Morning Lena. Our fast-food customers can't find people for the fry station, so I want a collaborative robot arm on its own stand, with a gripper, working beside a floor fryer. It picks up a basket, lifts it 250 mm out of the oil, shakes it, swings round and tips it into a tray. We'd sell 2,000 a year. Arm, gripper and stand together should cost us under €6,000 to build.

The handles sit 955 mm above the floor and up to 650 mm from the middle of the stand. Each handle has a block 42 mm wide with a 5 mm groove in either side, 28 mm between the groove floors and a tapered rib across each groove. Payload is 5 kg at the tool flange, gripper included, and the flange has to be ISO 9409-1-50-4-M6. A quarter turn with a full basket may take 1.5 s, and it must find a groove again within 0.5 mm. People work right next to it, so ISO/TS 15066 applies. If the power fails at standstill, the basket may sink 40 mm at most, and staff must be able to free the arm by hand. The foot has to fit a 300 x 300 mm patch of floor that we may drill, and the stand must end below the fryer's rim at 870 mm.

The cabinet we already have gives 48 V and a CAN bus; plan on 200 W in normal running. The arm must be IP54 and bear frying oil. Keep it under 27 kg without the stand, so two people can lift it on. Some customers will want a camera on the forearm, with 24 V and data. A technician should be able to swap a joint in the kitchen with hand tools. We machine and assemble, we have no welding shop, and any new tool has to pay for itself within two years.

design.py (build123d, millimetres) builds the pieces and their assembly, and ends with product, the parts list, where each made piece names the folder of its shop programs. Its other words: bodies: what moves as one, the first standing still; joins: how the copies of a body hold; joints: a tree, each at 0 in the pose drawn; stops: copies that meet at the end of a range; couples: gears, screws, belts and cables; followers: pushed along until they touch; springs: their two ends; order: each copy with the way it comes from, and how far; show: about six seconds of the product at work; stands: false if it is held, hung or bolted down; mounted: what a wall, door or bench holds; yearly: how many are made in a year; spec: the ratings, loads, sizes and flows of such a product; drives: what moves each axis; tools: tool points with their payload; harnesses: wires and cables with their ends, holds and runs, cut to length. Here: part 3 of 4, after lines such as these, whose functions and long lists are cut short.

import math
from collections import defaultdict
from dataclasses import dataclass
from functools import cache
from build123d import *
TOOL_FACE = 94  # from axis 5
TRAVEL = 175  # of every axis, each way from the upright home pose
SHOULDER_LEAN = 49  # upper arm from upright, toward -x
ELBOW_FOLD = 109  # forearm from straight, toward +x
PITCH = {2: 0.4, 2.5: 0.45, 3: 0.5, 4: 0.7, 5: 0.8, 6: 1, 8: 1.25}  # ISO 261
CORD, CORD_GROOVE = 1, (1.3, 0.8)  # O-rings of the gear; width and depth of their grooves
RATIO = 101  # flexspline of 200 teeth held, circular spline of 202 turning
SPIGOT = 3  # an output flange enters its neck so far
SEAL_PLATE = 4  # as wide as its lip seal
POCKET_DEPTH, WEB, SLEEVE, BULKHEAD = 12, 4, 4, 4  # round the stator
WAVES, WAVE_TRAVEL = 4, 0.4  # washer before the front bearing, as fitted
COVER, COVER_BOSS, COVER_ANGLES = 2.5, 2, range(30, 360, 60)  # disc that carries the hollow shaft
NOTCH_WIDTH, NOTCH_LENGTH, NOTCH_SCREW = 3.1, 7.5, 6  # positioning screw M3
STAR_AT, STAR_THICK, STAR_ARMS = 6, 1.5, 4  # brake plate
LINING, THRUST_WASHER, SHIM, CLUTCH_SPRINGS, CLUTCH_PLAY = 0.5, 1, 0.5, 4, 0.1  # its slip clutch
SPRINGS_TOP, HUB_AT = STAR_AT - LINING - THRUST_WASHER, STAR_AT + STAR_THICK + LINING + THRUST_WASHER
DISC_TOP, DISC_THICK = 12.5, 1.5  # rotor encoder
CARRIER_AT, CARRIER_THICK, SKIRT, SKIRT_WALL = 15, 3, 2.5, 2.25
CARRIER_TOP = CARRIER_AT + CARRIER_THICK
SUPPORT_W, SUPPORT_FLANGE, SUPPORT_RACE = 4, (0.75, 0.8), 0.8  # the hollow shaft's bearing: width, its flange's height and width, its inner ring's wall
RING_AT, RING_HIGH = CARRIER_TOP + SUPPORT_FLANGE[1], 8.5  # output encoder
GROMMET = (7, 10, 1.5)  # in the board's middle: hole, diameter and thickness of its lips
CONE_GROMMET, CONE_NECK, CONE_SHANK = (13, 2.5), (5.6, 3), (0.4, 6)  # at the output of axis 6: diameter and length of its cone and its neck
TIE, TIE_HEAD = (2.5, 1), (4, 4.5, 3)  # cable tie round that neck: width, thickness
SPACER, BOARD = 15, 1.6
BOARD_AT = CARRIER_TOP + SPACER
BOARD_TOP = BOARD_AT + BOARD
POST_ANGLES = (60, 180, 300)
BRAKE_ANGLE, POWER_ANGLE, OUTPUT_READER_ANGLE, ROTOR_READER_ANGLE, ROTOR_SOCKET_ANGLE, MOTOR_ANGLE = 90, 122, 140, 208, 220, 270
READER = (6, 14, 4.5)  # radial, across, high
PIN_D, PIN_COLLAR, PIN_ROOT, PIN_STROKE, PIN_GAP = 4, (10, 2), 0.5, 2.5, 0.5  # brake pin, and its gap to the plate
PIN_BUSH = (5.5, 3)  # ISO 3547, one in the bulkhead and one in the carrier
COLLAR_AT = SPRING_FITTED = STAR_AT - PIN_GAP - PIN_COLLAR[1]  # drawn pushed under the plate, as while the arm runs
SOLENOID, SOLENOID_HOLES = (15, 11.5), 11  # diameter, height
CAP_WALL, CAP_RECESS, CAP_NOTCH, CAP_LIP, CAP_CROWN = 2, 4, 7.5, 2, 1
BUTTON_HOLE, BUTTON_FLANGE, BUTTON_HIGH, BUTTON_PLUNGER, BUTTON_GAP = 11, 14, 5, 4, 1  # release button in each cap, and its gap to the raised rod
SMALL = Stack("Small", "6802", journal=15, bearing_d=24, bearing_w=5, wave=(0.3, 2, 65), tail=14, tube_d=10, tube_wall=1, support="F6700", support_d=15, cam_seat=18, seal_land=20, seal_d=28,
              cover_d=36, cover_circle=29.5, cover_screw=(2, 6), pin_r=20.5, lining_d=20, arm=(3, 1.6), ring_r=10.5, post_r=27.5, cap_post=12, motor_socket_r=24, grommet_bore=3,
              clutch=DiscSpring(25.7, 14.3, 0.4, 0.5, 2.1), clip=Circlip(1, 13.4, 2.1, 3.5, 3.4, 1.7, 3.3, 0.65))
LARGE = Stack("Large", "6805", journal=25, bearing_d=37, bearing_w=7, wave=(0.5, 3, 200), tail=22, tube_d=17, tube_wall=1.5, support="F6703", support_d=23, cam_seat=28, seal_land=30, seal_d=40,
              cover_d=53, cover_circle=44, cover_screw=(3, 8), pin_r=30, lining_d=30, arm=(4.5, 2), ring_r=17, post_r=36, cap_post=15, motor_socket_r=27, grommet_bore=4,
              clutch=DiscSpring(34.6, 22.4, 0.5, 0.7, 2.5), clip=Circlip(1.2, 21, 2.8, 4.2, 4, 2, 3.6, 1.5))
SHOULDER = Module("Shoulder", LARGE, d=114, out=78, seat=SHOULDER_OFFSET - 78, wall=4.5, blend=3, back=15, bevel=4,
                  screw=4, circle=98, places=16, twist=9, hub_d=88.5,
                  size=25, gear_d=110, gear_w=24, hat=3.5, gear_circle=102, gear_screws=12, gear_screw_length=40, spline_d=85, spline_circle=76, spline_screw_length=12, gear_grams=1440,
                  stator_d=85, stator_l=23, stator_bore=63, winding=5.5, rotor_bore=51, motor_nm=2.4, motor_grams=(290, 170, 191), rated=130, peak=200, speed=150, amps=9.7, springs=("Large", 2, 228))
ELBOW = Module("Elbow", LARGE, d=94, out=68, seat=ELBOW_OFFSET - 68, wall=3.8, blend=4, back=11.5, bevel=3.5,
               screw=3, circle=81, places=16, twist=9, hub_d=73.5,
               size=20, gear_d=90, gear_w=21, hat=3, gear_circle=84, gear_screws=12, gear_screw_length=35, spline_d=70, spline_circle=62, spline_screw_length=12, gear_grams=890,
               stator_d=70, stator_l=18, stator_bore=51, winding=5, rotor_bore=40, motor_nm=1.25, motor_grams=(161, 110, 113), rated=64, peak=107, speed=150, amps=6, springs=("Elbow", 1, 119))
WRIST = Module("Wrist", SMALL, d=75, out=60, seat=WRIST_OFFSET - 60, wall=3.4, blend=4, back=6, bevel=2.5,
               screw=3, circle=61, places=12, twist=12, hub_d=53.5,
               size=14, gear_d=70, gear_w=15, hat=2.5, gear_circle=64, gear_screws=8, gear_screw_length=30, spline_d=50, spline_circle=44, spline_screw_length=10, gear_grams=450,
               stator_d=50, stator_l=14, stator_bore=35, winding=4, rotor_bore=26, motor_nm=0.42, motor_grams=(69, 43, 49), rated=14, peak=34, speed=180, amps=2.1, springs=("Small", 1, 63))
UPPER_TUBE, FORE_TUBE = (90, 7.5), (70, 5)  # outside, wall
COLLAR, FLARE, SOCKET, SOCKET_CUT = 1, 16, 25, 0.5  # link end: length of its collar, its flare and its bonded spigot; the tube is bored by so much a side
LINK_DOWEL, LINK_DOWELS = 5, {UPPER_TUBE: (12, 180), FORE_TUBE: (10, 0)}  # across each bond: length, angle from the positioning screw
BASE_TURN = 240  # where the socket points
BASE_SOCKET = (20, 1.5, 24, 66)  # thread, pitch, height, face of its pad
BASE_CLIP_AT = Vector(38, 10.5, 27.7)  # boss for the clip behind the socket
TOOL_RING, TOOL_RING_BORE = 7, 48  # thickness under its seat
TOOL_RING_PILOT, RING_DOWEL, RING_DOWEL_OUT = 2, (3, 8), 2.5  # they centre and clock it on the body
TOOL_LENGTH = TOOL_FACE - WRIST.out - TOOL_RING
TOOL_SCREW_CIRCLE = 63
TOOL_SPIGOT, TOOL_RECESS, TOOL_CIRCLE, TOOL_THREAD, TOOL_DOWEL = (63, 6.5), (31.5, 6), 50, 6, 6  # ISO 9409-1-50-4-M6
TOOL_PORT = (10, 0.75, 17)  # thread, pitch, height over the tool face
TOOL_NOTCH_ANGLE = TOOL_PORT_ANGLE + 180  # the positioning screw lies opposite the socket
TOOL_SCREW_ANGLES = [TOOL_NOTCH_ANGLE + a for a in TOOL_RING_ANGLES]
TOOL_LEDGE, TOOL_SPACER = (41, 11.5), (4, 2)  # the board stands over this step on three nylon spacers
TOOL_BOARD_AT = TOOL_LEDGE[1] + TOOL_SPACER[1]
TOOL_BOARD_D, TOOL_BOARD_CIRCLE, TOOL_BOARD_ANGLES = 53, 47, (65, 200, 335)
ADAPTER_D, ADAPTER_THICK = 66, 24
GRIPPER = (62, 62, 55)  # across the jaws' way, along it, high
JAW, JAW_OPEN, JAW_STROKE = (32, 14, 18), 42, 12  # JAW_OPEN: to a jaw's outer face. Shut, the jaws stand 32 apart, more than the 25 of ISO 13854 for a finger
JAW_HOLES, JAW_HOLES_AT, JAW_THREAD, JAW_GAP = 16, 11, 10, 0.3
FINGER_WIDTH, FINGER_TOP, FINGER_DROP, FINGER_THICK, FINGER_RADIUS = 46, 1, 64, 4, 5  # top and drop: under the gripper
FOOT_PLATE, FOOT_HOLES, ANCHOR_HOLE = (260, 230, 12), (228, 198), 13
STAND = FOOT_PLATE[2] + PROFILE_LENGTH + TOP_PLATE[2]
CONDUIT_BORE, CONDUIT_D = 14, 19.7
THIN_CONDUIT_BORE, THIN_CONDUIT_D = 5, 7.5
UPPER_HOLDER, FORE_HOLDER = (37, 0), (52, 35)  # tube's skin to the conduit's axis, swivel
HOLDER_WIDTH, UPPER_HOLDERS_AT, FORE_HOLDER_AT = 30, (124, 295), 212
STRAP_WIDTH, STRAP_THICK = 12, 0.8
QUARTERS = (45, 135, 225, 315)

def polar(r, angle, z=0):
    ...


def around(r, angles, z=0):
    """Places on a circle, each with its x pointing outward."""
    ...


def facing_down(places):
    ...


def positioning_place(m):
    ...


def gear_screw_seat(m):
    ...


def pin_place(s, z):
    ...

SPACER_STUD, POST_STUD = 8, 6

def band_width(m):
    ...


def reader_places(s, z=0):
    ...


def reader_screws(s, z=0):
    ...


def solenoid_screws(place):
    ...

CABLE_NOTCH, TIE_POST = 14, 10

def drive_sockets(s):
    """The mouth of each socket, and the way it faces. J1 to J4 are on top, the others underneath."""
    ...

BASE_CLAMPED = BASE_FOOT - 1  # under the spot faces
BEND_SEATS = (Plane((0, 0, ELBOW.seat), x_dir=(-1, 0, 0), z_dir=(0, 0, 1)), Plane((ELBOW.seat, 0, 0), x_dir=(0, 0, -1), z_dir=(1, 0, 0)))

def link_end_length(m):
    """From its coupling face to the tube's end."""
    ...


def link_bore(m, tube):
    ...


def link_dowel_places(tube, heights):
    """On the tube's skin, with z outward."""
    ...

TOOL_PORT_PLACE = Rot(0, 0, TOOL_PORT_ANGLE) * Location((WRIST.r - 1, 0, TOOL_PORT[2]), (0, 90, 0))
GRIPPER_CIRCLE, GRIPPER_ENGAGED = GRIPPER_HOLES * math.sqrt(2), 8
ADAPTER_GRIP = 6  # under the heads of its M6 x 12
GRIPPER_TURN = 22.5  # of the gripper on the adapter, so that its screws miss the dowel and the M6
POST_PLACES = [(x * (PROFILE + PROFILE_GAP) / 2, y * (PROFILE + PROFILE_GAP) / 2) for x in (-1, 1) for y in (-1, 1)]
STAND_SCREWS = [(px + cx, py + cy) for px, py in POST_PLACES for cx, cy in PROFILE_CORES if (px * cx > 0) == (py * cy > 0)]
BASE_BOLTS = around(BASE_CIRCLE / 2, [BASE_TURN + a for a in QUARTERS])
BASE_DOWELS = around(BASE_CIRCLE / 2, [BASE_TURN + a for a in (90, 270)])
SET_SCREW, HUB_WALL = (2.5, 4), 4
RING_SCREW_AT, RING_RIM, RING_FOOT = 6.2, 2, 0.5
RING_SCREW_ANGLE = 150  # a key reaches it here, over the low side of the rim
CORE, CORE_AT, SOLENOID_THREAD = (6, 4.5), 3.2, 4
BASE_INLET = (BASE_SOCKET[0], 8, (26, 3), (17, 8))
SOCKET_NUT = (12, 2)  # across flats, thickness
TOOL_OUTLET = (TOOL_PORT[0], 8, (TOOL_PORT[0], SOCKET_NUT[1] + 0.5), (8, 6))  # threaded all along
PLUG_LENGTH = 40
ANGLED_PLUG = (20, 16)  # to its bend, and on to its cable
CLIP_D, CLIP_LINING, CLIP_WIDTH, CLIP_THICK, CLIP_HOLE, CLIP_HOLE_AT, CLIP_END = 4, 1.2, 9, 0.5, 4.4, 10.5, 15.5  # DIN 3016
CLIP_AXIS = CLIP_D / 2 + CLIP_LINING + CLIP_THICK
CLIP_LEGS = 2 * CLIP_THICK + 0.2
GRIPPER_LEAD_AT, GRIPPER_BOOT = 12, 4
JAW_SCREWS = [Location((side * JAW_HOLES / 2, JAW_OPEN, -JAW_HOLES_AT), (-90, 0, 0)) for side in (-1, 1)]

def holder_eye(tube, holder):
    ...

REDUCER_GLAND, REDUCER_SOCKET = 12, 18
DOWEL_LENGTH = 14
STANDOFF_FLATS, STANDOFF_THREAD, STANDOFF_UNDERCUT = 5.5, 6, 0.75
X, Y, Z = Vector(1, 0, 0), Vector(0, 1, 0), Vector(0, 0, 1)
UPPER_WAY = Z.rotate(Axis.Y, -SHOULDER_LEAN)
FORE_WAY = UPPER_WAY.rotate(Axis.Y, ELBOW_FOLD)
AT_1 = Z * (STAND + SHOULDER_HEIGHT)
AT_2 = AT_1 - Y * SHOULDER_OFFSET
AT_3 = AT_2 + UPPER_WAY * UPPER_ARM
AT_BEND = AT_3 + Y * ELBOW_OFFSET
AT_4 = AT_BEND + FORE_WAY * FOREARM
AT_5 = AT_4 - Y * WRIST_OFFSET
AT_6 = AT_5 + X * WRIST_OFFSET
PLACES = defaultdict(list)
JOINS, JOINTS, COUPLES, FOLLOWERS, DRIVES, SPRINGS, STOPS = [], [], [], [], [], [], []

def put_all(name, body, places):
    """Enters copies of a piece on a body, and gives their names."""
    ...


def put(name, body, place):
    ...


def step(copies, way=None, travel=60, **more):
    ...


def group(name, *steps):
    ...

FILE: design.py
class Drive:
    """One joint module in its place, with all its copies and the steps that build it."""

    def __init__(self, number, name, m, centre, back, neck, notch, case, output, housing_turns, from_home, outlet=None):
        self.number, self.name, self.m, self.case, self.output = number, name, m, case, output
        self.outlet = outlet or f"{m.stack.name} wire bushing"
        self.plane = Plane(centre, x_dir=neck, z_dir=back)
        self.face = Plane(centre - back * m.out, x_dir=notch, z_dir=back)
        self.neck = Plane(self.plane.location * m.neck.location)
        self.rotor, self.clutch, self.brake, self.bolt = f"{name} rotor", f"{name} slip clutch", f"{name} brake", f"{name} brake pin"
        self.housing = self.fixed(f"{m.name} housing")
        self.bolts = start_bolts(m, self.neck, case)
        self.build = group(name, step(self.housing), *self.fit_motor(), *self.fit_gear(), *self.fit_output(), *self.fit_pin(), *self.fit_clutch(), *self.fit_carrier(), *self.fit_electronics(), step(self.bolts, neck, 20))
        self.band = self.fixed(f"{m.name} band", Pos(0, 0, m.z_edge - band_width(m)))
        self.cap = self.fixed(f"{m.name} cap")
        screws = self.fixed_all("Precoated screw M3x6", around(m.stack.post_r, POST_ANGLES, m.z_top - CAP_RECESS))
        gasket = self.fixed(f"{m.name} cap gasket", m.rim_plane.location)
        self.grommet = self.fixed(f"{m.stack.name} grommet", Pos(0, 0, m.back + BOARD_AT))
        button = self.fixed(f"{m.stack.name} release button", pin_place(m.stack, m.z_top))
        self.close = [step(self.grommet, back, 10), step(gasket, back), step(self.cap, back), step(screws, back, 20), step(button, back, 30)]
        JOINS.append([button, self.cap, "snap"])
        JOINS.append([self.grommet, self.board, "snap"])
        JOINS.append([self.band, self.clamp_ring, "press"])  # held by its own stretch
        on, moves = (output, case) if housing_turns else (case, output)
        JOINTS.append({"name": name, "type": "hinge", "on": on, "moves": moves, "at": centre, "axis": back, "range": [-TRAVEL - from_home, TRAVEL - from_home]})
        JOINTS.append({"name": self.rotor, "type": "hinge", "on": case, "moves": self.rotor, "at": centre, "axis": back})
        JOINTS.append({"name": self.clutch, "type": "hinge", "on": self.rotor, "moves": self.clutch, "at": centre, "axis": back, "holds_by": [self.linings[0], self.star]})
        slide = {"type": "slide", "on": case, "at": self.point(m.stack.pin_r, BRAKE_ANGLE, m.back + CARRIER_TOP), "axis": back, "range": [0, PIN_STROKE]}
        JOINTS.append({"name": self.brake, "moves": self.brake, **slide, "holds_by": [self.solenoid, self.plunger]})  # held down only while the coil has current
        JOINTS.append({"name": self.bolt, "moves": self.bolt, **slide})
        FOLLOWERS.append({"joint": self.bolt, "between": [self.pin, self.plunger], "toward": 1})
        STOPS.extend({"joint": self.brake, "at": at, "between": [self.plunger, self.solenoid]} for at in (0, PIN_STROKE))
        COUPLES.append({"follows": self.rotor, "drive": name, "ratio": -RATIO if housing_turns else RATIO, "between": [self.cam, self.spline], "unit": True})
        DRIVES.append({"joint": name, "by": [self.stator, self.magnets], "rated": m.rated, "peak": m.peak, "speed": m.speed, "brake": True})

    def point(self, r, angle, z):
        return self.plane.from_local_coords(polar(r, angle, z))

    def way(self, angle):
        return self.point(1, angle, 0) - self.plane.origin

    def fixed_all(self, name, places):
        return put_all(name, self.case, [self.plane.location * p for p in places])

    def fixed(self, name, place=Pos()):
        return self.fixed_all(name, [place])[0]

    def spinning(self, name, place=Pos()):
        return put(name, self.rotor, self.plane.location * place)

    def driven_all(self, name, places):
        return put_all(name, self.output, [self.face.location * Pos(0, 0, self.m.out) * p for p in places])

    def driven(self, name, place=Pos()):
        return self.driven_all(name, [place])[0]

    def fit_motor(self):
        m, s, front = self.m, self.m.stack, -self.plane.z_dir
        self.stator = self.fixed(f"{m.name} stator", Pos(0, 0, m.z_stator))
        self.windings = self.fixed(f"{m.name} windings", Pos(0, 0, m.z_stator))
        outer = self.fixed(f"{s.name} bearing outer ring", Pos(0, 0, m.z_bearing))
        inner = self.spinning(f"{s.name} bearing inner ring", Pos(0, 0, m.z_bearing))
        self.shaft = self.spinning(f"{m.name} rotor shaft")
        self.magnets = self.spinning(f"{m.name} rotor", Pos(0, 0, m.z_stator - 2))
        JOINS.extend([[self.stator, self.housing, "glue"], [self.magnets, self.shaft, "glue"], [inner, self.shaft, "press"]])
        return [step([self.stator, self.windings], front, 90),
                group(f"{self.name} shaft", step(self.shaft), step(self.magnets, front, 90), step([inner, outer], -front, 40)), step(f"@{self.name} shaft", front, 110)]

    def fit_gear(self):
        m, s, front = self.m, self.m.stack, -self.plane.z_dir
        plate = self.fixed(f"{m.name} seal plate", Pos(0, 0, m.z_seat - SEAL_PLATE))
        seal = self.fixed(f"{s.name} lip seal", Pos(0, 0, m.z_seat - SEAL_PLATE))
        self.cam, self.spline = self.spinning(f"{m.name} wave generator"), self.driven(f"{m.name} circular spline")
        unit = [self.fixed(f"{m.name} flexspline"), self.fixed(f"{m.name} crossed roller ring"), self.spline, self.cam]
        proud = CORD / 2 - CORD_GROOVE[1]
        hat_ring, spline_ring = self.fixed(f"{m.name} flexspline O-ring", Pos(0, 0, m.z_hat + m.hat + proud)), self.driven(f"{m.name} spline O-ring", Pos(0, 0, m.z_spline - proud))
        self.clamp_ring = self.fixed(f"{m.name} clamp ring", Pos(0, 0, m.z_gear - m.clamp))
        screws = self.fixed_all(f"Cap screw M{m.screw}x{m.gear_screw_length}", facing_down(around(m.gear_circle / 2, m.gear_angles, gear_screw_seat(m))))
        ring = self.fixed(f"{m.name} sliding ring", Pos(0, 0, SPIGOT - m.out))
        JOINS.extend([[seal, plate, "press"], [self.cam, self.shaft, "press"]])
        return [group(f"{self.name} seal", step(plate), step(seal, front, 10)), step(f"@{self.name} seal", front),
                group(f"{self.name} gear", step(unit), step(hat_ring, -front, 10), step(spline_ring, front, 10)), step(f"@{self.name} gear", front),
                step(self.clamp_ring, front, 30), step(screws, front), step(ring, front, 30)]

    def fit_output(self):
        m, s, front = self.m, self.m.stack, -self.plane.z_dir
        inner = self.spinning(f"{s.name} bearing inner ring", Pos(0, 0, COVER - m.out))
        outer = self.driven(f"{s.name} bearing outer ring", Pos(0, 0, COVER - m.out))
        self.flange = self.driven(f"{m.name} output flange", Pos(0, 0, -m.out))
        screws = self.driven_all(f"Cap screw M{m.screw}x{m.spline_screw_length}", facing_down(around(m.spline_circle / 2, m.gear_angles, m.screw + 0.2 - m.out)))
        cover = self.driven(f"{s.name} output cover", Pos(0, 0, -m.out))
        washer = self.driven(f"{s.name} wave washer", Pos(0, 0, COVER - s.wave_high - m.out))
        self.tube = put(f"{m.name} hollow shaft", self.output, self.plane.location * Location((0, 0, -m.out - COVER_BOSS), (0, 0, RING_SCREW_ANGLE)))
        cover_screws = self.driven_all("Sunk screw M{}x{}".format(*s.cover_screw), facing_down(around(s.cover_circle / 2, COVER_ANGLES, -m.out)))
        JOINS.extend([[inner, self.shaft, "press"], [self.tube, cover, "glue"]])
        return [step([inner, outer], front, 20), step(self.flange, front, 30), step(screws, front, 30), step(washer, front, 10),
                group(f"{self.name} hollow shaft", step(cover), step(self.tube, -front, 20)), step(f"@{self.name} hollow shaft", front, 150), step(cover_screws, front, 20)]

    def fit_pin(self):
        m, s, back = self.m, self.m.stack, self.plane.z_dir
        place = pin_place(s, m.back)
        bush, spring = self.fixed("Brake bush", place * Pos(0, 0, -PIN_BUSH[1])), self.fixed("Brake spring", place)
        self.pin = put("Brake pin", self.bolt, self.plane.location * place)
        JOINS.append([bush, self.housing, "press"])
        SPRINGS.append({"copy": spring, "from": [self.case, self.point(s.pin_r, BRAKE_ANGLE, m.back)], "to": [self.bolt, self.point(s.pin_r, BRAKE_ANGLE, m.back + COLLAR_AT)]})
        return [step(bush, back), step(spring, back), step(self.pin, back)]

    def fit_clutch(self):
        m, s, back = self.m, self.m.stack, self.plane.z_dir
        on_tail = lambda name, z: self.spinning(name, Pos(0, 0, m.back + z))
        shim, springs = on_tail(f"{s.name} shim", s.tail_at), on_tail(f"{m.springs[0]} disc spring", s.tail_at + SHIM)
        washers = [on_tail(f"{s.name} thrust washer", z) for z in (SPRINGS_TOP, HUB_AT - THRUST_WASHER)]
        self.linings = [on_tail(f"{s.name} friction washer", z) for z in (STAR_AT - LINING, STAR_AT + STAR_THICK)]
        self.star = put(f"{s.name} brake plate", self.clutch, self.plane.location * Pos(0, 0, m.back + STAR_AT))
        disc, clip = on_tail(f"{s.name} encoder disc", HUB_AT), on_tail(f"{s.name} circlip", DISC_TOP - s.clip.thick)
        JOINS.append([clip, self.shaft, "snap"])
        return [*(step(copy, back) for copy in (shim, springs, washers[0], self.linings[0], self.star, self.linings[1], washers[1], disc)), step(clip, back, 20)]

    def fit_carrier(self):
        m, s, back = self.m, self.m.stack, self.plane.z_dir
        under, over = pin_place(s, m.back + CARRIER_AT), pin_place(s, m.back + CARRIER_TOP)
        self.carrier = self.fixed(f"{s.name} carrier", Pos(0, 0, m.back + CARRIER_AT))
        outer, inner = self.fixed(f"{s.name} support bearing outer ring", Pos(0, 0, m.back + RING_AT)), self.driven(f"{s.name} support bearing inner ring", Pos(0, 0, m.back + RING_AT))
        bush, self.solenoid, screws = self.fixed("Brake bush", under), self.fixed("Brake solenoid", over), self.fixed_all("Cap screw M2x6", solenoid_screws(under))
        self.plunger = put("Brake plunger", self.brake, self.plane.location * over)
        self.spacers = self.fixed_all("Board spacer", around(s.post_r, POST_ANGLES, m.back + CARRIER_TOP))
        self.tie_post = self.fixed("Tie post", Pos(s.tie_r, 0, m.back + CARRIER_TOP))
        JOINS.extend([[outer, self.carrier, "press"], [bush, self.carrier, "press"]])
        return [group(f"{self.name} carrier", step(self.carrier), step([inner, outer], back, 10), step(bush, back, 10), step(self.tie_post, back, 10), step([self.solenoid, self.plunger], back, 20), step(screws, -back, 20)),
                step(f"@{self.name} carrier", back), step(self.spacers, back)]  # the pin clocks the carrier

    def fit_electronics(self):
        m, s, back = self.m, self.m.stack, self.plane.z_dir
        ring_place = self.plane.location * Location((0, 0, m.back + RING_AT), (0, 0, RING_SCREW_ANGLE))
        ring = put(f"{s.name} encoder ring", self.output, ring_place)
        grub = put("Set screw", self.output, ring_place * Location((s.tube_flat + SET_SCREW[1], 0, RING_SCREW_AT), (0, 90, 0)))
        self.readers = [self.fixed(name, p) for name, p in zip(("Output encoder reader", "Rotor encoder reader"), reader_places(s, m.back + CARRIER_TOP))]
        screws = self.fixed_all("Cap screw M2x8", reader_screws(s, m.back + CARRIER_TOP + READER[2]))
        self.board = self.fixed(f"{s.name} drive board", Pos(0, 0, m.back + BOARD_AT))
        posts = self.fixed_all(f"{s.name} cap post", around(s.post_r, POST_ANGLES, m.back + BOARD_TOP))
        start = -m.out - COVER_BOSS
        self.bushings = [self.driven(self.outlet, Pos(0, 0, start)), self.driven(f"{s.name} wire bushing", *facing_down([Pos(0, 0, start + m.tube_length)]))]
        JOINS.extend([bushing, self.tube, "glue" if "bushing" in bushing else "press"] for bushing in self.bushings)
        return [step(ring, back), step(grub, self.way(RING_SCREW_ANGLE), 6), step(self.readers, back), step(screws, back),
                step(self.bushings[0], -back, 10), step(self.bushings[1], back, 10), step(self.board, back), step(posts, back)]


def start_bolts(m, seat, body):
    """The hexagon screws that stand in a neck, a turn short of tight, before its flange is twisted on. They are drawn tight."""
    return put_all(f"Hexagon screw M{m.screw}x{m.bolt_length}", body, [seat.location * p * Rot(0, 0, 30) for p in around(m.circle / 2, m.bolt_angles, m.plate)])


def bayonet(what, m, seat, body, band, brings_flange):
    """Twists a group onto a coupling and fixes the angle. An open spanner then tightens the hexagon screws through the gap, the sliding ring is pushed over it, and the band stretched on."""
    side = 1 if brings_flange else -1
    screw = put(f"Cap screw M3x{NOTCH_SCREW}", body, seat.location * positioning_place(m))
    return [step(f"@{what}", seat.z_dir * side, 30, turn={"at": seat.origin, "axis": seat.z_dir, "angle": -side * m.twist}), step(screw, seat.x_dir, 12), step(band, in_place="opened")]  # the band waits on the neck and is rolled over


def link(name, body, tube, first, second):
    """A tube with its two bonded and dowelled ends, between two (module, seat, name of the end). Gives its group and its bands."""
    pipe = put(f"{name} tube", body, first[1].offset(link_end_length(first[0])).location)
    steps, bands = [step(pipe)], []
    for m, seat, end_name in (first, second):
        end = put(end_name, body, seat.location)
        bands.append(put(f"{m.name} link band", body, seat.location))
        skin = Plane(seat.location * link_dowel_places(tube, [link_end_length(m) + SOCKET / 2])[0])
        dowel = put(f"{name} dowel", body, skin.offset(-LINK_DOWELS[tube][0]).location)
        JOINS.extend([[end, pipe, "glue"], [dowel, pipe, "press"], [bands[-1], end, "press"]])
        steps += [step(end, -seat.z_dir, 40), step(dowel, skin.z_dir, 20)]
    return group(body, *steps), bands


BASE_PLANE = Plane(Z * STAND, x_dir=polar(1, BASE_TURN), z_dir=Z)
J1 = Drive(1, "base", SHOULDER, AT_1, Z, -Y, BASE_PLANE.x_dir, "turret", "base", True, 0)
J2 = Drive(2, "shoulder", SHOULDER, AT_2, -Y, UPPER_WAY, Z, "upper arm", "turret", True, SHOULDER_LEAN)
J3 = Drive(3, "elbow", ELBOW, AT_3, -Y, -UPPER_WAY, -FORE_WAY, "upper arm", "forearm", False, -ELBOW_FOLD)
J4 = Drive(4, "wrist 1", WRIST, AT_4, Y, -FORE_WAY, -X, "forearm", "first wrist link", False, 90 + SHOULDER_LEAN - ELBOW_FOLD)
J5 = Drive(5, "wrist 2", WRIST, AT_5, -X, Y, Z, "first wrist link", "second wrist link", False, -90)
J6 = Drive(6, "wrist 3", WRIST, AT_6, Z, -X, polar(1, TOOL_NOTCH_ANGLE - GRIPPER_TURN), "second wrist link", "tool", False, 0, outlet="Cone grommet")
ARM = (J1, J2, J3, J4, J5, J6)

# stand and base
FOOT, TOP = put("Foot plate", "base", Pos()), put("Top plate", "base", Pos(Z * STAND))
POSTS = put_all("Stand post", "base", [Pos(x, y, FOOT_PLATE[2]) for x, y in POST_PLACES])
FOOT_SCREWS = put_all("Sunk screw M8x30", "base", facing_down([Pos(x, y) for x, y in STAND_SCREWS]))
TOP_SCREWS = put_all("Sunk screw M8x30", "base", [Pos(x, y, STAND) for x, y in STAND_SCREWS])
DOWELS = put_all("Dowel", "base", [Pos(Z * (STAND - 8)) * p for p in BASE_DOWELS])
BASE = put("Base", "base", BASE_PLANE.location)
BASE_SCREWS = put_all("Cap screw M8x16", "base", [Pos(Z * (STAND + BASE_CLAMPED)) * p for p in BASE_BOLTS])
INLET_PLANE = Plane(BASE_PLANE.location * Location((BASE_SOCKET[3], 0, BASE_SOCKET[2]), (0, 90, 0)))
INLET, PLUG = put("Base socket", "base", INLET_PLANE.location), put("Base plug", "base", INLET_PLANE.offset(BASE_INLET[2][1]).location)
CLIP_PLANE = Plane(BASE_PLANE.location * Plane(BASE_CLIP_AT - Y * CLIP_HOLE_AT, x_dir=Y, z_dir=-Z).location)
CLIP, CLIP_SCREW = put("Cable clip", "base", CLIP_PLANE.location), put("Cap screw M4x8", "base", CLIP_PLANE.location * Pos(CLIP_HOLE_AT, 0, CLIP_LEGS))
CLIP_RUBBER = put("Cable clip lining", "base", CLIP_PLANE.location)
BASE_COUPLING = start_bolts(SHOULDER, J1.face, "base")

# links
UPPER_LINK, UPPER_BANDS = link("Upper arm", "upper arm", UPPER_TUBE, (SHOULDER, J2.neck, "Upper arm lower end"), (ELBOW, J3.neck, "Upper arm upper end"))
BEND_PLACE = Plane(AT_BEND, x_dir=FORE_WAY, z_dir=-Y).location
BEND, BEND_NECK = put("Elbow bend", "forearm", BEND_PLACE), Plane(BEND_PLACE * BEND_SEATS[1].location)
BEND_BOLTS = [start_bolts(ELBOW, seat, "forearm") for seat in (J3.face, BEND_NECK)]
FORE_LINK, FORE_BANDS = link("Forearm", "forearm", FORE_TUBE, (ELBOW, BEND_NECK, "Forearm lower end"), (WRIST, J4.neck, "Forearm upper end"))

# tool end and gripper
TOOL_PLANE = Plane(AT_6 - Z * TOOL_FACE, x_dir=polar(1, -GRIPPER_TURN), z_dir=Z)
on_tool = lambda name, places: put_all(name, "tool", [TOOL_PLANE.location * p for p in places])
TOOL_BODY, TOOL_COUPLING = put("Tool body", "tool", TOOL_PLANE.location), put("Tool ring", "tool", J6.face.location)
TOOL_PCB = put("Tool board", "tool", TOOL_PLANE.offset(TOOL_BOARD_AT).location)
PORT_PLANE = Plane(TOOL_PLANE.location * TOOL_PORT_PLACE)
PORT, PORT_PLUG = put("Tool socket", "tool", PORT_PLANE.location), put("Tool plug", "tool", PORT_PLANE.offset(TOOL_OUTLET[2][1]).location)
PORT_NUT = put("Tool socket nut", "tool", PORT_PLANE.location)
RING_PIN = on_tool("Tool ring dowel", around(TOOL_SCREW_CIRCLE / 2, [TOOL_NOTCH_ANGLE], TOOL_LENGTH + RING_DOWEL_OUT - RING_DOWEL[1]))[0]
TOOL_END = group("tool end", step(TOOL_BODY), step(RING_PIN, Z, 10), step(on_tool("Tool board spacer", around(TOOL_BOARD_CIRCLE / 2, TOOL_BOARD_ANGLES, TOOL_LEDGE[1])), Z, 30),
                 step(TOOL_PCB, Z, 30), step(on_tool("Cap screw M2x8", around(TOOL_BOARD_CIRCLE / 2, TOOL_BOARD_ANGLES, TOOL_BOARD_AT + BOARD)), Z, 30),
                 step(PORT, PORT_PLANE.z_dir, 20), step(PORT_NUT, PORT_PLANE.z_dir, 20), step(TOOL_COUPLING, Z, 20),
                 step(on_tool("Sunk screw M2.5x12", around(TOOL_SCREW_CIRCLE / 2, TOOL_SCREW_ANGLES, TOOL_LENGTH + TOOL_RING)), Z, 20), step(start_bolts(WRIST, J6.face, "tool"), Z, 20))
BUS_TIE_AT = J6.point(0, 0, -WRIST.out - COVER_BOSS - CONE_GROMMET[1] - CONE_NECK[1] / 2)
BUS_TIE = put("Cable tie", "tool", Pos(BUS_TIE_AT))
ADAPTER, TOOL_PIN = put("Adapter", "tool", TOOL_PLANE.location), on_tool("Dowel", around(TOOL_CIRCLE / 2, [0], 6 - DOWEL_LENGTH))[0]
ADAPTER_SCREWS = on_tool("Stainless screw M6x12", facing_down(around(TOOL_CIRCLE / 2, QUARTERS, -ADAPTER_GRIP)))
HAND = Pos(TOOL_PLANE.origin - Z * ADAPTER_THICK)
HAND_BODY = put("Gripper body", "tool", HAND)
HAND_SCREWS = put_all("Stainless screw M4x40", "tool", [HAND * p for p in facing_down(around(GRIPPER_CIRCLE / 2, QUARTERS, -32))])
JAWS, FINGERS, FINGER_STEPS = [], [], []
for jaw_body, turn in (("rear jaw", 0), ("front jaw", 180)):
    jaw_place = HAND * Pos(0, 0, -GRIPPER[2]) * Rot(0, 0, turn)
    JAWS.append(put("Gripper jaw", jaw_body, jaw_place))
    FINGERS.append(put("Finger", jaw_body, jaw_place * Location((0, JAW_OPEN, 0), (0, 0, 90))))
    FINGER_STEPS += [step(FINGERS[-1], polar(1, turn + 90), 20),
                     step(put_all("Sunk screw M4x12", jaw_body, [jaw_place * p * Pos(0, 0, FINGER_THICK) for p in JAW_SCREWS]), polar(1, turn + 90), 20)]
    JOINTS.append({"name": jaw_body, "type": "slide", "on": "tool", "moves": jaw_body, "at": jaw_place.position, "axis": polar(1, turn - 90), "range": [0, JAW_STROKE]})
COUPLES.append({"follows": "rear jaw", "drive": "front jaw", "ratio": 1, "between": JAWS, "unit": True})
DRIVES.append({"joint": "front jaw", "by": [HAND_BODY, JAWS[1]], "rated": 140, "peak": 140, "speed": 40, "brake": True})
JOINS += [[dowel, TOP, "press"] for dowel in DOWELS] + [[TOOL_PIN, ADAPTER, "press"], [RING_PIN, TOOL_BODY, "press"], [BUS_TIE, J6.bushings[0], "clamp"]]

# conduit holders: z along the tube, x toward the conduit
HOLDER_PLANES = [Plane(AT_2 + UPPER_WAY * along, x_dir=UPPER_WAY.cross(Y), z_dir=UPPER_WAY) for along in UPPER_HOLDERS_AT] + [Plane(AT_BEND + FORE_WAY * FORE_HOLDER_AT, x_dir=FORE_WAY.cross(Y), z_dir=FORE_WAY)]
HOLDERS, HOLDER_STEPS = [], []
for holder_plane, limb in zip(HOLDER_PLANES, ("Upper arm", "Upper arm", "Forearm")):
    HOLDERS.append(put(f"{limb} conduit holder", limb.lower(), holder_plane.location))
    strap_copy = put(f"{limb} strap", limb.lower(), holder_plane.location)
    JOINS += [[strap_copy, f"{limb} tube-1", "clamp"], [strap_copy, HOLDERS[-1], "clamp"]]
    HOLDER_STEPS += [step(HOLDERS[-1], holder_plane.x_dir, 30), step(strap_copy, in_place="threaded")]

EYES = [Plane(plane.location * holder_eye(*sizes)) for plane, sizes in zip(HOLDER_PLANES, [(UPPER_TUBE, UPPER_HOLDER)] * 2 + [(FORE_TUBE, FORE_HOLDER)])]
CONDUIT_REDUCER, CONDUIT_END = put("Conduit reducer", "upper arm", EYES[0].location), put("Conduit end", "forearm", EYES[2].location)
JOINS += [[CONDUIT_REDUCER, HOLDERS[0], "clamp"], [CONDUIT_END, HOLDERS[2], "clamp"]]

ORDER = [
    group("stand", step(FOOT), step(POSTS, Z, 30), step(FOOT_SCREWS, -Z), step(TOP, Z, 30), step(TOP_SCREWS, Z), step(DOWELS, Z, 20)), step("@stand"),
    group("foot", step(BASE), step(INLET, INLET_PLANE.z_dir, 30), step([CLIP, CLIP_RUBBER], -Z), step(CLIP_SCREW, -Z), step(BASE_COUPLING, Z, 20)), step("@foot", Z, 30), step(BASE_SCREWS, Z),
    J1.build, *bayonet(J1.name, SHOULDER, J1.face, "base", J1.band, True),
    J2.build, *bayonet(J2.name, SHOULDER, J2.face, "turret", J2.band, True),
    UPPER_LINK, *bayonet("upper arm", SHOULDER, J2.neck, "upper arm", UPPER_BANDS[0], True),
    J3.build, *bayonet(J3.name, ELBOW, J3.neck, "upper arm", UPPER_BANDS[1], False),
    group("bend", step(BEND), step(BEND_BOLTS[0], -Y, 20), step(BEND_BOLTS[1], FORE_WAY, 20)), *bayonet("bend", ELBOW, J3.face, "forearm", J3.band, False),
    FORE_LINK, *bayonet("forearm", ELBOW, BEND_NECK, "forearm", FORE_BANDS[0], True),
    J4.build, *bayonet(J4.name, WRIST, J4.neck, "forearm", FORE_BANDS[1], False),
    J5.build, *bayonet(J5.name, WRIST, J4.face, J5.case, J4.band, False),
    J6.build, *bayonet(J6.name, WRIST, J5.face, J6.case, J5.band, False),
    step(BUS_TIE, in_place="tied"), TOOL_END, *bayonet("tool end", WRIST, J6.face, "tool", J6.band, False),
    *[s for drive in ARM for s in drive.close],
    group("adapter", step(ADAPTER), step(TOOL_PIN, Z, 20)), step("@adapter", -Z, 20), step(ADAPTER_SCREWS, -Z),
    step([HAND_BODY, *JAWS], -Z, 20), step(HAND_SCREWS, -Z, 80), *FINGER_STEPS,
    step(PORT_PLUG, PORT_PLANE.z_dir, 20), *HOLDER_STEPS, step(CONDUIT_END, -EYES[2].z_dir, 45), step(CONDUIT_REDUCER, EYES[0].z_dir, 45), step(PLUG, INLET_PLANE.z_dir, 30),
]


# ================================================================ wiring
# The control cabinet holds the mains supply with its earth, a fuse for each rail and the shunt for braking energy; the arm carries no more than 48 V.
# Its stop button has the drives halt the arm, then cuts the 48 V, which drops every brake pin. The rails:
#   48 V, 4 A as a rule and 10 A without end: base cable, then seven twisted bus sections from board to board (red, black), with the CAN pair (blue, white).
#     The cabinet's 10 A fuse guards sections 1 to 4; F2 (5 A) at the inlet of each wrist board guards the thinner ones beyond. On every board a 1 A fuse feeds the converters (VIN)
#   12 V 1 A from U4 of each drive board: gate driver and U5.  5 V 2 A from U5 (0.14 A drawn): encoders and U6.  3.3 V 0.6 A from U6 (0.1 A drawn): controller, transceiver, current amplifiers
#   24 V 0.8 A from U3 of the tool board: by the tool leads, the tool socket and the gripper cable to the gripper, which has its own driver and takes four digital lines.
#     Their switches U5 to U8 limit current and heat, are held off in a reset, and have a clamp diode each
#   24 V 0.8 A and an RS-485 pair from the cabinet: by the outer cable in its conduit to the accessory socket on the forearm
# In each joint:
#   motor: bridge Q1 to Q6 with driver U2 and Kelvin-tapped shunts R1 to R3, J5, motor leads; at peak torque 14.9 A (shoulder) and 10 A (elbow) through an MR30, 5.1 A (wrist) through a JST VH
#   brake solenoid: switch Q7 with diode D2 on VIN, full on for 50 ms and then pulsed at a quarter, J6, brake leads
#   output encoder: SSI input through the 5 V tolerant buffer U10, J7, output encoder lead
#   rotor encoder, absolute so that the motor commutates from power-up: SSI input through U10, J8, rotor encoder lead
HARNESSES = []
SERVICE_LOOPS = (66, 58, 64)  # motor, brake, encoders: they are plugged in while the board is held 45 mm off
MOTOR_LEAD = {SHOULDER: 26, ELBOW: 25, WRIST: 24}  # to the carrier's notch, where silicone holds it clear of the brake plate
PHASE_WIRE = {SHOULDER: "AWG16 PTFE", ELBOW: "AWG18 PTFE", WRIST: "AWG22 PTFE"}

TUBE_TAILS, NECK_TAILS = {LARGE: (32, 28), SMALL: (24, 28)}, {LARGE: (25, 23), SMALL: (24, 23)}  # power, bus
TOOL_TAIL = 75  # both pairs are plugged into the finished tool end while it is held 45 mm off, and then lie in a loop over its board
TOOL_LOOPS = ([(10, 17, 22), (0, 20, 26), (-14, 14, 27), (-16, 3, 24), (-6, 0, 21)], [(-5, -5, 20), (-16, -9, 25), (-8, -19, 27), (5, -18, 27), (3, -6, 22)])


def neck_net(s):
    return "FEED" if s is SMALL else "+48V"


def joint_lead(d, name, end, ref, way, wires, holds=(), **plug):
    HARNESSES.append({"name": f"Axis {d.number} {name}", "after": d.readers[1], "ends": {"unit": end, "drive": {"board": d.board, "ref": ref, **plug}},
                      "holds": dict(holds), "runs": [["unit", *way, "drive"]], "wires": [[net, f"unit.{k}", f"drive.{k}", *wire] for k, (net, *wire) in enumerate(wires, 1)]})


def joint_leads(d):
    m, s = d.m, d.m.stack
    motor, brake, encoder = SERVICE_LOOPS
    radial = lambda on, by, r, angle, z: {"on": on, "by": by, "at": d.point(r, angle, m.back + CARRIER_TOP + z), "out": d.way(angle), "row": d.way(angle - 90)}
    loop = lambda angle, reach: [d.point(s.board_r - 0.5, angle + math.degrees(part * reach / s.board_r), m.back + CARRIER_TOP + z) for part, z in ((0.5, 2.5), (1, 7), (0.5, 11.5))]
    notch = {"by": "glue", "on": d.carrier, "at": d.point(s.notch_r + 2.5, MOTOR_ANGLE, m.back + CARRIER_AT), "along": d.plane.z_dir}
    coil = {"on": d.windings, "by": "lead", "at": d.point(min(m.winding_r - 2, s.post_r + 1), MOTOR_ANGLE, m.z_stator_end + m.winding), "out": d.plane.z_dir, "row": d.way(MOTOR_ANGLE - 90), "pitch": 1.8}
    joint_lead(d, "motor leads", coil, "J5", [MOTOR_LEAD[m], "notch", motor, *loop(MOTOR_ANGLE, -25)],
               [(phase, f"{PHASE_WIRE[m]} {colour}", m.amps) for phase, colour in zip("UVW", ("yellow", "green", "blue"))], {"notch": notch}, fitted_in_place=True, out=d.way(MOTOR_ANGLE))
    beside = (d.plane.location * pin_place(s, m.back + CARRIER_TOP) * Pos(0, SOLENOID[0] / 2, 6)).position
    joint_lead(d, "brake leads", {"on": d.solenoid, "by": "lead", "at": beside, "out": d.way(BRAKE_ANGLE + 90), "row": d.way(BRAKE_ANGLE), "pitch": 1}, "J6", [brake, *loop(BRAKE_ANGLE, 32)],
               [("VIN", "AWG28 PTFE red", 0.13), ("BRAKE", "AWG28 PTFE black", 0.13)], out=d.way(BRAKE_ANGLE + 90))
    keyed = {"keyed": "by the colours of the signal wires, which are marked at each socket"}
    for name, reader, angle, ref, signals in (("output", d.readers[0], OUTPUT_READER_ANGLE, "J7", {"CLOCK": "yellow", "DATA": "white"}), ("rotor", d.readers[1], ROTOR_READER_ANGLE, "J8", {"CLOCK2": "green", "DATA2": "blue"})):
        joint_lead(d, f"{name} encoder lead", {**radial(reader, "JST SH 4", s.reader_r + READER[0] / 2, angle, READER[2] / 2), **keyed}, ref, [encoder, *loop(angle, math.copysign(20, 180 - angle))],
                   [(net, f"AWG30 PTFE {colour}", 0.02) for net, colour in {"+5V": "red", "GND": "black", **signals}.items()], **keyed)


@dataclass
class BusEnd:
    """One end of a bus section: where its two pairs part, the socket of each, and the trunk's way out from there."""

    name: str
    hold: dict
    sockets: list
    tails: list
    way: list
    net: str = "+48V"
    cover: str = ""  # of the tails


def at_shaft(d):
    m, s, top = d.m, d.m.stack, d.m.back + BOARD_TOP
    arch = lambda ref: d.plane.from_local_coords(0.3 * drive_sockets(s)[ref][0] + Z * (top + 8))
    return BusEnd(f"shaft {d.number}", {"by": d.grommet, "at": d.point(0, 0, top - BOARD / 2), "along": d.plane.z_dir, "after": d.grommet},
                  [{"board": d.board, "ref": ref, "out": d.way(drive_sockets(s)[ref][1])} for ref in ("J1", "J3")],
                  [[length, arch(ref)] for length, ref in zip(TUBE_TAILS[s], ("J1", "J3"))], [d.point(0, 0, z) for z in (0, -m.out - COVER_BOSS)])


def at_neck(d):
    m, s = d.m, d.m.stack
    rising = lambda side: d.plane.from_local_coords((s.notch_r + 4.5, 3 * side, m.back + BOARD_AT - 2))
    return BusEnd(f"neck {d.number}", {"tie": d.tie_post, "at": d.point(s.notch_r + 3.2, 0, m.back + CARRIER_TOP + 2), "along": d.plane.z_dir, "after": d.tie_post},
                  [{"board": d.board, "ref": ref} for ref in ("J2", "J4")], [[length, rising(side)] for length, side in zip(NECK_TAILS[s], (1, -1))],
                  [d.point(m.stator_d / 2 + SLEEVE + 3, 0, m.back + 1), d.point(m.seat - 6, 0, 1.5)], neck_net(s))


def bus_section(number, after, gauge, amps, first, trunk, second, **holds):
    ends, runs, pins = {}, [], []
    for end in (first, second):
        names = [f"{end.name} {pair}" for pair in (("power", "bus") if len(end.sockets) == 2 else ("socket",))]
        holds[end.name] = end.hold
        ends.update(zip(names, end.sockets))
        runs += [{"via": [name, *tail, end.name], **({"cover": end.cover} if end.cover else {})} for name, tail in zip(names, end.tails)]
        pins.append([f"{name}.{k + 1}" for name in names for k in range(4 // len(names))])
    runs.append({"via": [first.name, trunk[0], *first.way, *trunk[1:], *second.way[::-1], second.name], "cover": "twisted"})
    plus = first.net if first.net == second.net else f"{first.net}>{second.net}"
    sizes = [(f"AWG{gauge} silicone red", amps), (f"AWG{gauge} silicone black", amps), ("AWG26 silicone white", 0.05), ("AWG26 silicone blue", 0.05)]
    HARNESSES.append({"name": f"Bus section {number}", "after": after, "ends": ends, "holds": holds, "runs": runs,
                      "wires": [[net, a, b, *size] for net, a, b, size in zip((plus, "GND", "CANH", "CANL"), *pins, sizes)]})


def glued(link_end, d, tube):
    """A bead of silicone in the bore of a link's end, far from where the wires twist."""
    return {"by": "glue", "on": f"{link_end}-1", "at": d.neck.from_local_coords((link_bore(d.m, tube) / 2 - 3, 0, 30)), "along": d.neck.z_dir, "after": f"@{d.case}"}


for drive in ARM:
    joint_leads(drive)

AT_INLET = BusEnd("inlet", {"by": CLIP_RUBBER, "at": CLIP_PLANE.offset(CLIP_AXIS).origin, "along": INLET_PLANE.z_dir, "after": CLIP},
                  [{"on": INLET, "by": "solder", "at": INLET_PLANE.offset(-BASE_INLET[1]).origin, "out": -INLET_PLANE.z_dir, "row": INLET_PLANE.y_dir, "pitch": 3, "after": INLET}], [[19]],
                  [INLET_PLANE.offset(15 - BASE_SOCKET[3]).origin], cover="shrink")
AT_TOOL = BusEnd("tool", {"by": J6.bushings[0], "at": BUS_TIE_AT, "along": Z, "after": BUS_TIE},
                 [{"board": TOOL_PCB, "ref": ref, "out": TOOL_PLANE.y_dir} for ref in ("J1", "J2")], [[TOOL_TAIL, *map(TOOL_PLANE.from_local_coords, loop)] for loop in TOOL_LOOPS], [])
LAST_SHAFT = at_shaft(J6)
LAST_SHAFT.way.pop()
bus_section(1, "@base", 18, 10, AT_INLET, [183], at_shaft(J1))
bus_section(2, "@shoulder", 18, 9, at_neck(J1), [179], at_shaft(J2))
bus_section(3, "@elbow", 18, 7, at_neck(J2), [95, "root", 238, "link", 84], at_neck(J3), root=glued("Upper arm lower end", J2, UPPER_TUBE), link=glued("Upper arm upper end", J3, UPPER_TUBE))
bus_section(4, "@wrist 1", 18, 4, at_shaft(J3), [471, AT_BEND + (FORE_WAY - Y) * 12, "link", 78], at_neck(J4), link=glued("Forearm upper end", J4, FORE_TUBE))
bus_section(5, "@wrist 2", 20, 3, at_shaft(J4), [140], at_neck(J5))
bus_section(6, "@wrist 3", 20, 2, at_shaft(J5), [140], at_neck(J6))
bus_section(7, "@wrist 3", 22, 1, LAST_SHAFT, [108], AT_TOOL)

TOOL_NETS = {"GND": "white", "TOOL": "brown", "IO0": "green", "IO1": "yellow", "IO2": "grey", "IO3": "pink", "AI0": "blue", "AI1": "red"}
HARNESSES.append({"name": "Tool leads", "after": PORT, "runs": [["socket", 18, "board"]],
                  "ends": {"socket": {"on": PORT, "by": "lead", "at": PORT_PLANE.offset(-TOOL_OUTLET[1]).origin, "out": -PORT_PLANE.z_dir, "row": PORT_PLANE.y_dir, "pitch": 0.8}, "board": {"board": TOOL_PCB, "ref": "J3"}},
                  "wires": [[net, f"socket.{k}", f"board.{k}", f"AWG28 PTFE {colour}", 0.8 if k < 3 else 0.1] for k, (net, colour) in enumerate(TOOL_NETS.items(), 1)]})

HARNESSES.append({"name": "Base cable",
                  "ends": {"plug": {"on": INLET, "drawn": PLUG, "by": "M17 4", "at": INLET_PLANE.offset(BASE_INLET[2][1] + PLUG_LENGTH).origin, "out": INLET_PLANE.z_dir},
                           "cabinet": {"by": "open", "at": (-140, -20, 5), "out": -Y}},
                  "runs": [["plug", STAND + 135, (-88, -132, STAND + 12), (-118, -135, STAND - 40), (-126, -115, STAND - 150), (-138, -100, 80), "cabinet"]],
                  "cables": [{"kind": "2x1.5+2x0.34 screened cable", "d": 8, "from": "plug", "to": "cabinet",
                              "cores": [["+48V", "1", "1", "red", 10], ["GND", "2", "2", "black", 10], ["CANH", "3", "3", "white 0.34 mm2", 0.05], ["CANL", "4", "4", "blue 0.34 mm2", 0.05]]}]})

ELBOW_LOOP = [AT_3 + Vector(p) for p in ((-40, 15, -100), (-78, 45, -35), (-88, 80, 45), (-68, 110, 120), (8, 121, 180), (90, 121, 194))]
FLOOR_LOOP = [(-380, -140, 90), (-270, -140, 15), (-165, -140, 90), (-135, -140, 300), (-122, -135, STAND - 30), (-95, -138, STAND + 60)]  # slack for axis 1, which hangs from the cabinet's socket
GLAND_AT, SOCKET_AT = -(HOLDER_WIDTH + REDUCER_GLAND) / 2, HOLDER_WIDTH / 2 + 6
HARNESSES.append({"name": "Outer cable",  # drawn through reducer and conduit, then soldered to the accessory socket
                  "ends": {"cabinet": {"by": "open", "at": (-400, -140, 260), "out": -Z}, "accessory": {"on": CONDUIT_END, "by": "solder", "row": EYES[2].x_dir, "pitch": 2, "at": EYES[2].offset(-HOLDER_WIDTH / 2).origin, "out": -EYES[2].z_dir}},
                  "holds": {name: {"by": by, "at": eye.offset(z).origin, "along": eye.z_dir} for name, by, eye, z in
                            (("gland", CONDUIT_REDUCER, EYES[0], GLAND_AT), ("lower", CONDUIT_REDUCER, EYES[0], SOCKET_AT), ("upper", HOLDERS[1], EYES[1], 0), ("end", CONDUIT_END, EYES[2], -HOLDER_WIDTH))},
                  "runs": [{"via": ["cabinet", 1400, *FLOOR_LOOP, "gland", SOCKET_AT - GLAND_AT, "lower"], "cover": f"conduit {THIN_CONDUIT_BORE}"},
                           {"via": ["lower", 151, "upper", 548, *ELBOW_LOOP, "end", HOLDER_WIDTH / 2, "accessory"], "cover": f"conduit {CONDUIT_BORE}"}],
                  "cables": [{"kind": "4x0.14 robot cable", "d": 3.6, "from": "cabinet", "to": "accessory",
                              "cores": [["+24V", "1", "1", "brown", 0.8], ["0V", "2", "2", "blue", 0.8], ["485A", "3", "3", "white", 0.05], ["485B", "4", "4", "black", 0.05]]}]})

HARNESSES.append({"name": "Gripper cable", "runs": [["plug", 53, "gripper"]],
                  "ends": {"plug": {"on": PORT, "drawn": PORT_PLUG, "by": "M8 8", "at": PORT_PLANE.from_local_coords((ANGLED_PLUG[1], 0, TOOL_OUTLET[2][1] + ANGLED_PLUG[0])), "out": -Z},
                           "gripper": {"on": HAND_BODY, "by": "lead", "at": HAND.position + Vector(0, GRIPPER[1] / 2 + GRIPPER_BOOT, -GRIPPER_LEAD_AT), "out": Y}},
                  "cables": [{"kind": "6x0.14 cable", "d": 4.6, "from": "plug", "to": "gripper",
                              "cores": [[net, str(k), str(k), colour, 0.8 if k < 3 else 0.02] for k, (net, colour) in enumerate(TOOL_NETS.items(), 1) if k < 7]}]})

# ================================================================ pieces
SILVER, ORANGE, CAP_GREY = "#bcc2ca paint", "#e07c0c paint", "#858a94 plastic"
DIE_CAST, ALUMINIUM = "aluminium A380", "aluminium 6061-T6"
GEAR_RATINGS = {25: "140 N m average, 204 N m peak", 20: "64 N m average, 107 N m peak", 14: "14 N m average, 36 N m peak"}
PIECES = {}


def made(name, material, finish, **more):
    PIECES[name] = {"folder": name.lower().replace(" ", "_"), "material": material, "finish": finish, **more}


def bought(name, what, material, finish, grams, **more):
    PIECES[name] = {"bought": what, "material": material, "finish": finish, "grams": round(grams, 1 if grams > 1 else 2), **more}


def thread(male, d, start, end, pitch=None):
    return {"male": male, "d": d, "pitch": pitch or PITCH[d], "from": start, "to": end}


def ring_grams(hole, d, high, density=7.85):
    return density * math.pi / 4000 * (d**2 - hole**2) * high


def standoff(name, length, stud):
    bought(name, f"male-female hexagon standoff M3 x {length} + {stud}, 5.5 across flats, brass", "brass", "nickel", 0.22 * length,
           threads=[thread(True, 3, Z * -STANDOFF_UNDERCUT, Z * -stud), thread(False, 3, Z * length, Z * (length - STANDOFF_THREAD))])


for m in (SHOULDER, ELBOW, WRIST):
    made(f"{m.name} housing", DIE_CAST, SILVER)
    made(f"{m.name} cap", "PC-ABS", "#a9b0ba plastic" if m is WRIST else CAP_GREY)
    made(f"{m.name} cap gasket", "foam", "#6c7078 foam")  # closed-cell nitrile, which bears frying oil
    made(f"{m.name} output flange", "steel C45", "blackened steel")
    made(f"{m.name} clamp ring", "steel C45", "blackened steel")
    made(f"{m.name} seal plate", "steel C45", "blackened steel")
    made(f"{m.name} rotor shaft", "alloy steel 42CrMo4", "bright steel")
    made(f"{m.name} hollow shaft", "stainless steel 304", "stainless steel")
    made(f"{m.name} sliding ring", "acetal (POM)", "#b4bac2 plastic")
    made(f"{m.name} band", "rubber NBR", "black rubber" if m is WRIST else "#a4a9b1 rubber")
    made(f"{m.name} link band", "rubber NBR", "#3c3c40 rubber")
    gear = f"strain wave reducer, hollow hat unit {m.size}, high-torque series, with sealed crossed roller bearing, {RATIO - 1} to 1, {m.gear_d} across, " + GEAR_RATINGS[m.size]
    bought(f"{m.name} crossed roller ring", gear, "bearing steel", "ground steel", 0.4 * m.gear_grams)
    bought(f"{m.name} flexspline", gear, "alloy steel", "bright steel", 0.1 * m.gear_grams)
    bought(f"{m.name} wave generator", gear, "bearing steel", "bright steel", 0.07 * m.gear_grams)
    bought(f"{m.name} circular spline", gear, "alloy steel", "grey steel", 0.43 * m.gear_grams,
           threads=[thread(False, m.screw, polar(m.spline_circle / 2, a, m.z_spline), polar(m.spline_circle / 2, a, m.z_spline + 8)) for a in m.gear_angles])
    PIECES[f"{m.name} flexspline O-ring"], PIECES[f"{m.name} spline O-ring"] = ({"bought": f"ORING {cord_bore}x{CORD}"} for cord_bore in (m.hat_cord, m.spline_cord))
    c, (pack, nested, newtons) = m.stack.clutch, m.springs
    bought(f"{pack} disc spring", f"pack of {CLUTCH_SPRINGS} disc springs for ball bearings {c.d} x {c.bore} x {c.thick}, cone {c.cone}, {CLUTCH_SPRINGS // nested} layers in series, {newtons} N as fitted",
           "spring steel", "dark grey steel", CLUTCH_SPRINGS * ring_grams(c.bore, c.d, c.thick))
    motor = f"frameless torque motor {m.stator_d} x {m.stator_l}, bore {m.rotor_bore}, {m.motor_nm} N m, 48 V, {round(m.speed * RATIO / 6 + 50, -2):.0f} rpm"
    bought(f"{m.name} stator", motor, "laminated silicon steel", "steel", m.motor_grams[0])
    bought(f"{m.name} windings", motor, "copper, potted", "copper", m.motor_grams[1])
    bought(f"{m.name} rotor", motor, "steel ring with neodymium magnets", "nickel", m.motor_grams[2])
for s in (LARGE, SMALL):
    made(f"{s.name} output cover", ALUMINIUM, "aluminium")
    made(f"{s.name} wire bushing", "PA6", "white plastic")
    made(f"{s.name} brake plate", "spring steel", "blackened steel")
    made(f"{s.name} thrust washer", "spring steel", "blackened steel")
    made(f"{s.name} carrier", DIE_CAST, "aluminium")
    made(f"{s.name} drive board", "FR4", "green")
    standoff(f"{s.name} cap post", s.cap_post, POST_STUD)
    bought(f"{s.name} release button", f"push-button operator with return spring under a sealing nbr boot, snaps into a hole of {BUTTON_HOLE} in a {CAP_WALL + CAP_CROWN / 2} mm panel, stroke 4, plunger {BUTTON_PLUNGER}, reaching {s.button_reach:g} from the panel's face",
           "acetal and NBR", "#e07c0c rubber", 1.6)
    PIECES[f"{s.name} bearing inner ring"] = PIECES[f"{s.name} bearing outer ring"] = {"bought": f"BEARING {s.bearing}"}  # sealed on both sides
    for ring_name, share in (("inner", 0.07), ("outer", 0.2)):
        bought(f"{s.name} support bearing {ring_name} ring", f"flanged thin-section ball bearing {s.support}-ZZ, {s.tube_d} x {s.support_d} x {SUPPORT_W}", "bearing steel", "ground steel", share * s.tube_d)
    wave_d = s.bearing_d - 0.4
    bought(f"{s.name} wave washer", f"wave spring washer for bearing {s.bearing}, {wave_d} x {wave_d - 2 * s.wave[1]:g} x {s.wave[0]}, {WAVES} waves, {s.wave[2]} N as fitted", "spring steel", "bright steel",
           ring_grams(wave_d - 2 * s.wave[1], wave_d, s.wave[0]), flexible=True)
    bought(f"{s.name} shim", f"shim ring DIN 988 {s.tail} x {s.lining_d} x {SHIM}", "steel", "bright steel", ring_grams(s.tail, s.lining_d, SHIM))
    bought(f"{s.name} friction washer", f"friction washer for slip clutches {s.lining_d} x {s.clutch.bore} x {LINING}, dry, friction 0.32 on steel", "resin-bonded aramid lining", "#5a4632 plastic", ring_grams(s.clutch.bore, s.lining_d, LINING, 1.4))
    bought(f"{s.name} grommet", f"slit cable grommet {s.grommet_bore} x {GROMMET[0]} x {GROMMET[1]} for a {BOARD} mm panel, nbr", "rubber", "black rubber", 0.3)
    bought(f"{s.name} lip seal", f"rotary shaft seal {s.seal_land} x {s.seal_d} x {SEAL_PLATE}, nbr", "rubber", "black rubber", s.seal_d / 12)
    bought(f"{s.name} encoder disc", f"magnetic encoder disc, absolute 14 bit, bore {s.tail}", "steel", "dark grey steel", 0.73 * s.tail)
    bought(f"{s.name} circlip", f"shaft circlip DIN 471 {s.tail} x {s.clip.thick}, groove {s.clip.groove} x {s.clip.slot:g}", "spring steel", "blackened spring steel", s.clip.grams)
    bought(f"{s.name} encoder ring", f"magnetic encoder ring {2 * s.ring_r:g}, absolute 19 bit, bore {s.tube_d}", "steel", "black steel", 1.4 * s.tube_d,
           threads=[thread(False, SET_SCREW[0], (s.tube_d / 2 + HUB_WALL, 0, RING_SCREW_AT), (s.tube_d / 2, 0, RING_SCREW_AT))])
made("Brake pin", "alloy steel 42CrMo4", "blackened steel")
made("Brake spring", "spring steel", "steel")
made("Base", DIE_CAST, "#1c1d1e paint")
made("Elbow bend", DIE_CAST, SILVER)
for name in ("Upper arm tube", "Upper arm lower end", "Upper arm upper end", "Forearm tube", "Forearm lower end", "Forearm upper end", "Tool ring", "Tool body"):
    made(name, ALUMINIUM, ORANGE)
made("Tool board", "FR4", "green")
made("Adapter", ALUMINIUM, "aluminium")
made("Finger", "stainless steel 304", "stainless steel")
made("Stand post", "aluminium 6063-T6", "#85878a anodised aluminium")
made("Top plate", ALUMINIUM, "#747878 anodised aluminium")
made("Foot plate", ALUMINIUM, "#747878 anodised aluminium")
standoff("Board spacer", SPACER, SPACER_STUD)
standoff("Tie post", TIE_POST, POST_STUD)
bought("Output encoder reader", "magnetic encoder read head, absolute 19 bit, SSI, 5 V, TTL input", "PBT", "black plastic", 1)
bought("Rotor encoder reader", "magnetic encoder read head, absolute 14 bit, SSI, 5 V, TTL input", "PBT", "black plastic", 1)
COIL = f"push solenoid with through rod, {SOLENOID[0]} x {SOLENOID[1]}, stroke {PIN_STROKE}, 96 ohm: 2 N from a pulse of 48 V, holds 4 N at 12 V 1.5 W"
bought("Brake solenoid", COIL, "steel", "zinc steel", 12, threads=[thread(False, 2, p.position, p.position + Z * SOLENOID_THREAD) for p in solenoid_screws(Pos())])
bought("Brake plunger", COIL, "steel", "steel", 1.5)
bought("Brake bush", f"wrapped plain bush ISO 3547, {PIN_D} x {PIN_BUSH[0]} x {PIN_BUSH[1]}, steel lined with PTFE", "steel", "bright steel", ring_grams(PIN_D, *PIN_BUSH))
bought("Base socket", "M17 panel socket, 4 pins, 60 V 16 A, thread M20 x 1.5", "brass", "nickel", 35,
       threads=[thread(True, BASE_SOCKET[0], Z * 0, Z * -BASE_INLET[1], BASE_SOCKET[1]), thread(True, BASE_INLET[3][0], Z * BASE_INLET[2][1], Z * (BASE_INLET[2][1] + BASE_INLET[3][1]), 1)])
bought("Base plug", "M17 cable plug, 4 pins, 60 V 16 A", "zinc", "black steel", 45, threads=[thread(False, BASE_INLET[3][0], Z * 0, Z * BASE_INLET[3][1], 1)])
bought("Tool socket", "M8 panel socket, positionable, 8 pins, 30 V 1.5 A, with leads, thread M10 x 0.75", "brass", "nickel", 7,
       threads=[thread(True, TOOL_PORT[0], Z * TOOL_OUTLET[2][1], Z * -TOOL_OUTLET[1], TOOL_PORT[1]), thread(True, TOOL_OUTLET[3][0], Z * TOOL_OUTLET[2][1], Z * (TOOL_OUTLET[2][1] + TOOL_OUTLET[3][1]), 1)])
bought("Tool socket nut", f"panel lock nut M10 x 0.75, {SOCKET_NUT[0]} across flats", "brass", "nickel", 0.8, threads=[thread(False, TOOL_PORT[0], Z * 0, Z * SOCKET_NUT[1], TOOL_PORT[1])])
bought("Cone grommet", f"slit cone grommet with a neck for a cable tie, bore {SMALL.grommet_bore}, for a hole of {SMALL.tube_bore}, nbr", "rubber", "black rubber", 0.6)
bought("Cable tie", f"cable tie {TIE[0]} x 100, heat-stabilised nylon", "PA66", "white plastic", 0.1, flexible=True)
bought("Tool board spacer", f"nylon spacer for M2, {TOOL_SPACER[0]} x {TOOL_SPACER[1]}", "PA6", "white plastic", 0.02)
LINED_CLIP = f"lined P-clip DIN 3016, {CLIP_D} mm, band {CLIP_WIDTH}, M4"
bought("Cable clip", LINED_CLIP, "steel", "zinc steel", 1.6, flexible=True)
bought("Cable clip lining", LINED_CLIP, "rubber", "black rubber", 0.4)
bought("Tool plug", "M8 cable plug, angled and moulded on, 8 pins, 30 V 1.5 A", "TPU and brass", "black plastic", 5, threads=[thread(False, TOOL_OUTLET[3][0], Z * 0, Z * TOOL_OUTLET[3][1], 1)])
bought("Conduit end", f"conduit end fitting {CONDUIT_D} with M12 socket and sealing cap, 4 pins, 60 V 4 A", "PA6", "black plastic", 24)
bought("Conduit reducer", f"conduit reducing fitting {CONDUIT_D} to {THIN_CONDUIT_D}, with gland", "PA6", "black plastic", 16)
HAND_UNIT = f"parallel gripper with servo motor, rack and pinion, holding brake with hand release, stainless jaws, H1 grease, 24 V 0.8 A, 140 N adjustable down to 40, stroke {JAW_STROKE} mm for each jaw"
bought("Gripper body", HAND_UNIT, "aluminium", "#1a1a1a paint", 560)
bought("Gripper jaw", HAND_UNIT, "stainless steel", "stainless steel", 100, threads=[thread(False, 4, p.position, p.position - Y * JAW_THREAD) for p in JAW_SCREWS])
for limb, tube in (("Upper arm", UPPER_TUBE), ("Forearm", FORE_TUBE)):
    bought(f"{limb} conduit holder", f"hinged conduit clip {CONDUIT_D} with saddle for a {tube[0]} mm tube", "PA6", "black plastic", 45)
    bought(f"{limb} strap", f"worm-drive hose clip DIN 3017, {tube[0] - 10} to {tube[0] + 10}, band {STRAP_WIDTH}", "stainless steel", "stainless steel", 30, flexible=True)
for name in PLACES:
    for kind, standard, finish in (("Cap screw", "ISO4762", "blackened steel"), ("Stainless screw", "ISO4762", "stainless steel"), ("Sunk screw", "ISO10642", "stainless steel")):
        if name.startswith(kind):
            PIECES[name] = {"bought": name.replace(kind, standard), "finish": finish}
bought("Precoated screw M3x6", "socket head screw ISO 4762 M3x6, precoated with a nylon locking patch (DIN 267-28) and a seal under its head", "steel", "blackened steel", 0.7, threads=[thread(True, 3, Z * 0, Z * -6)])
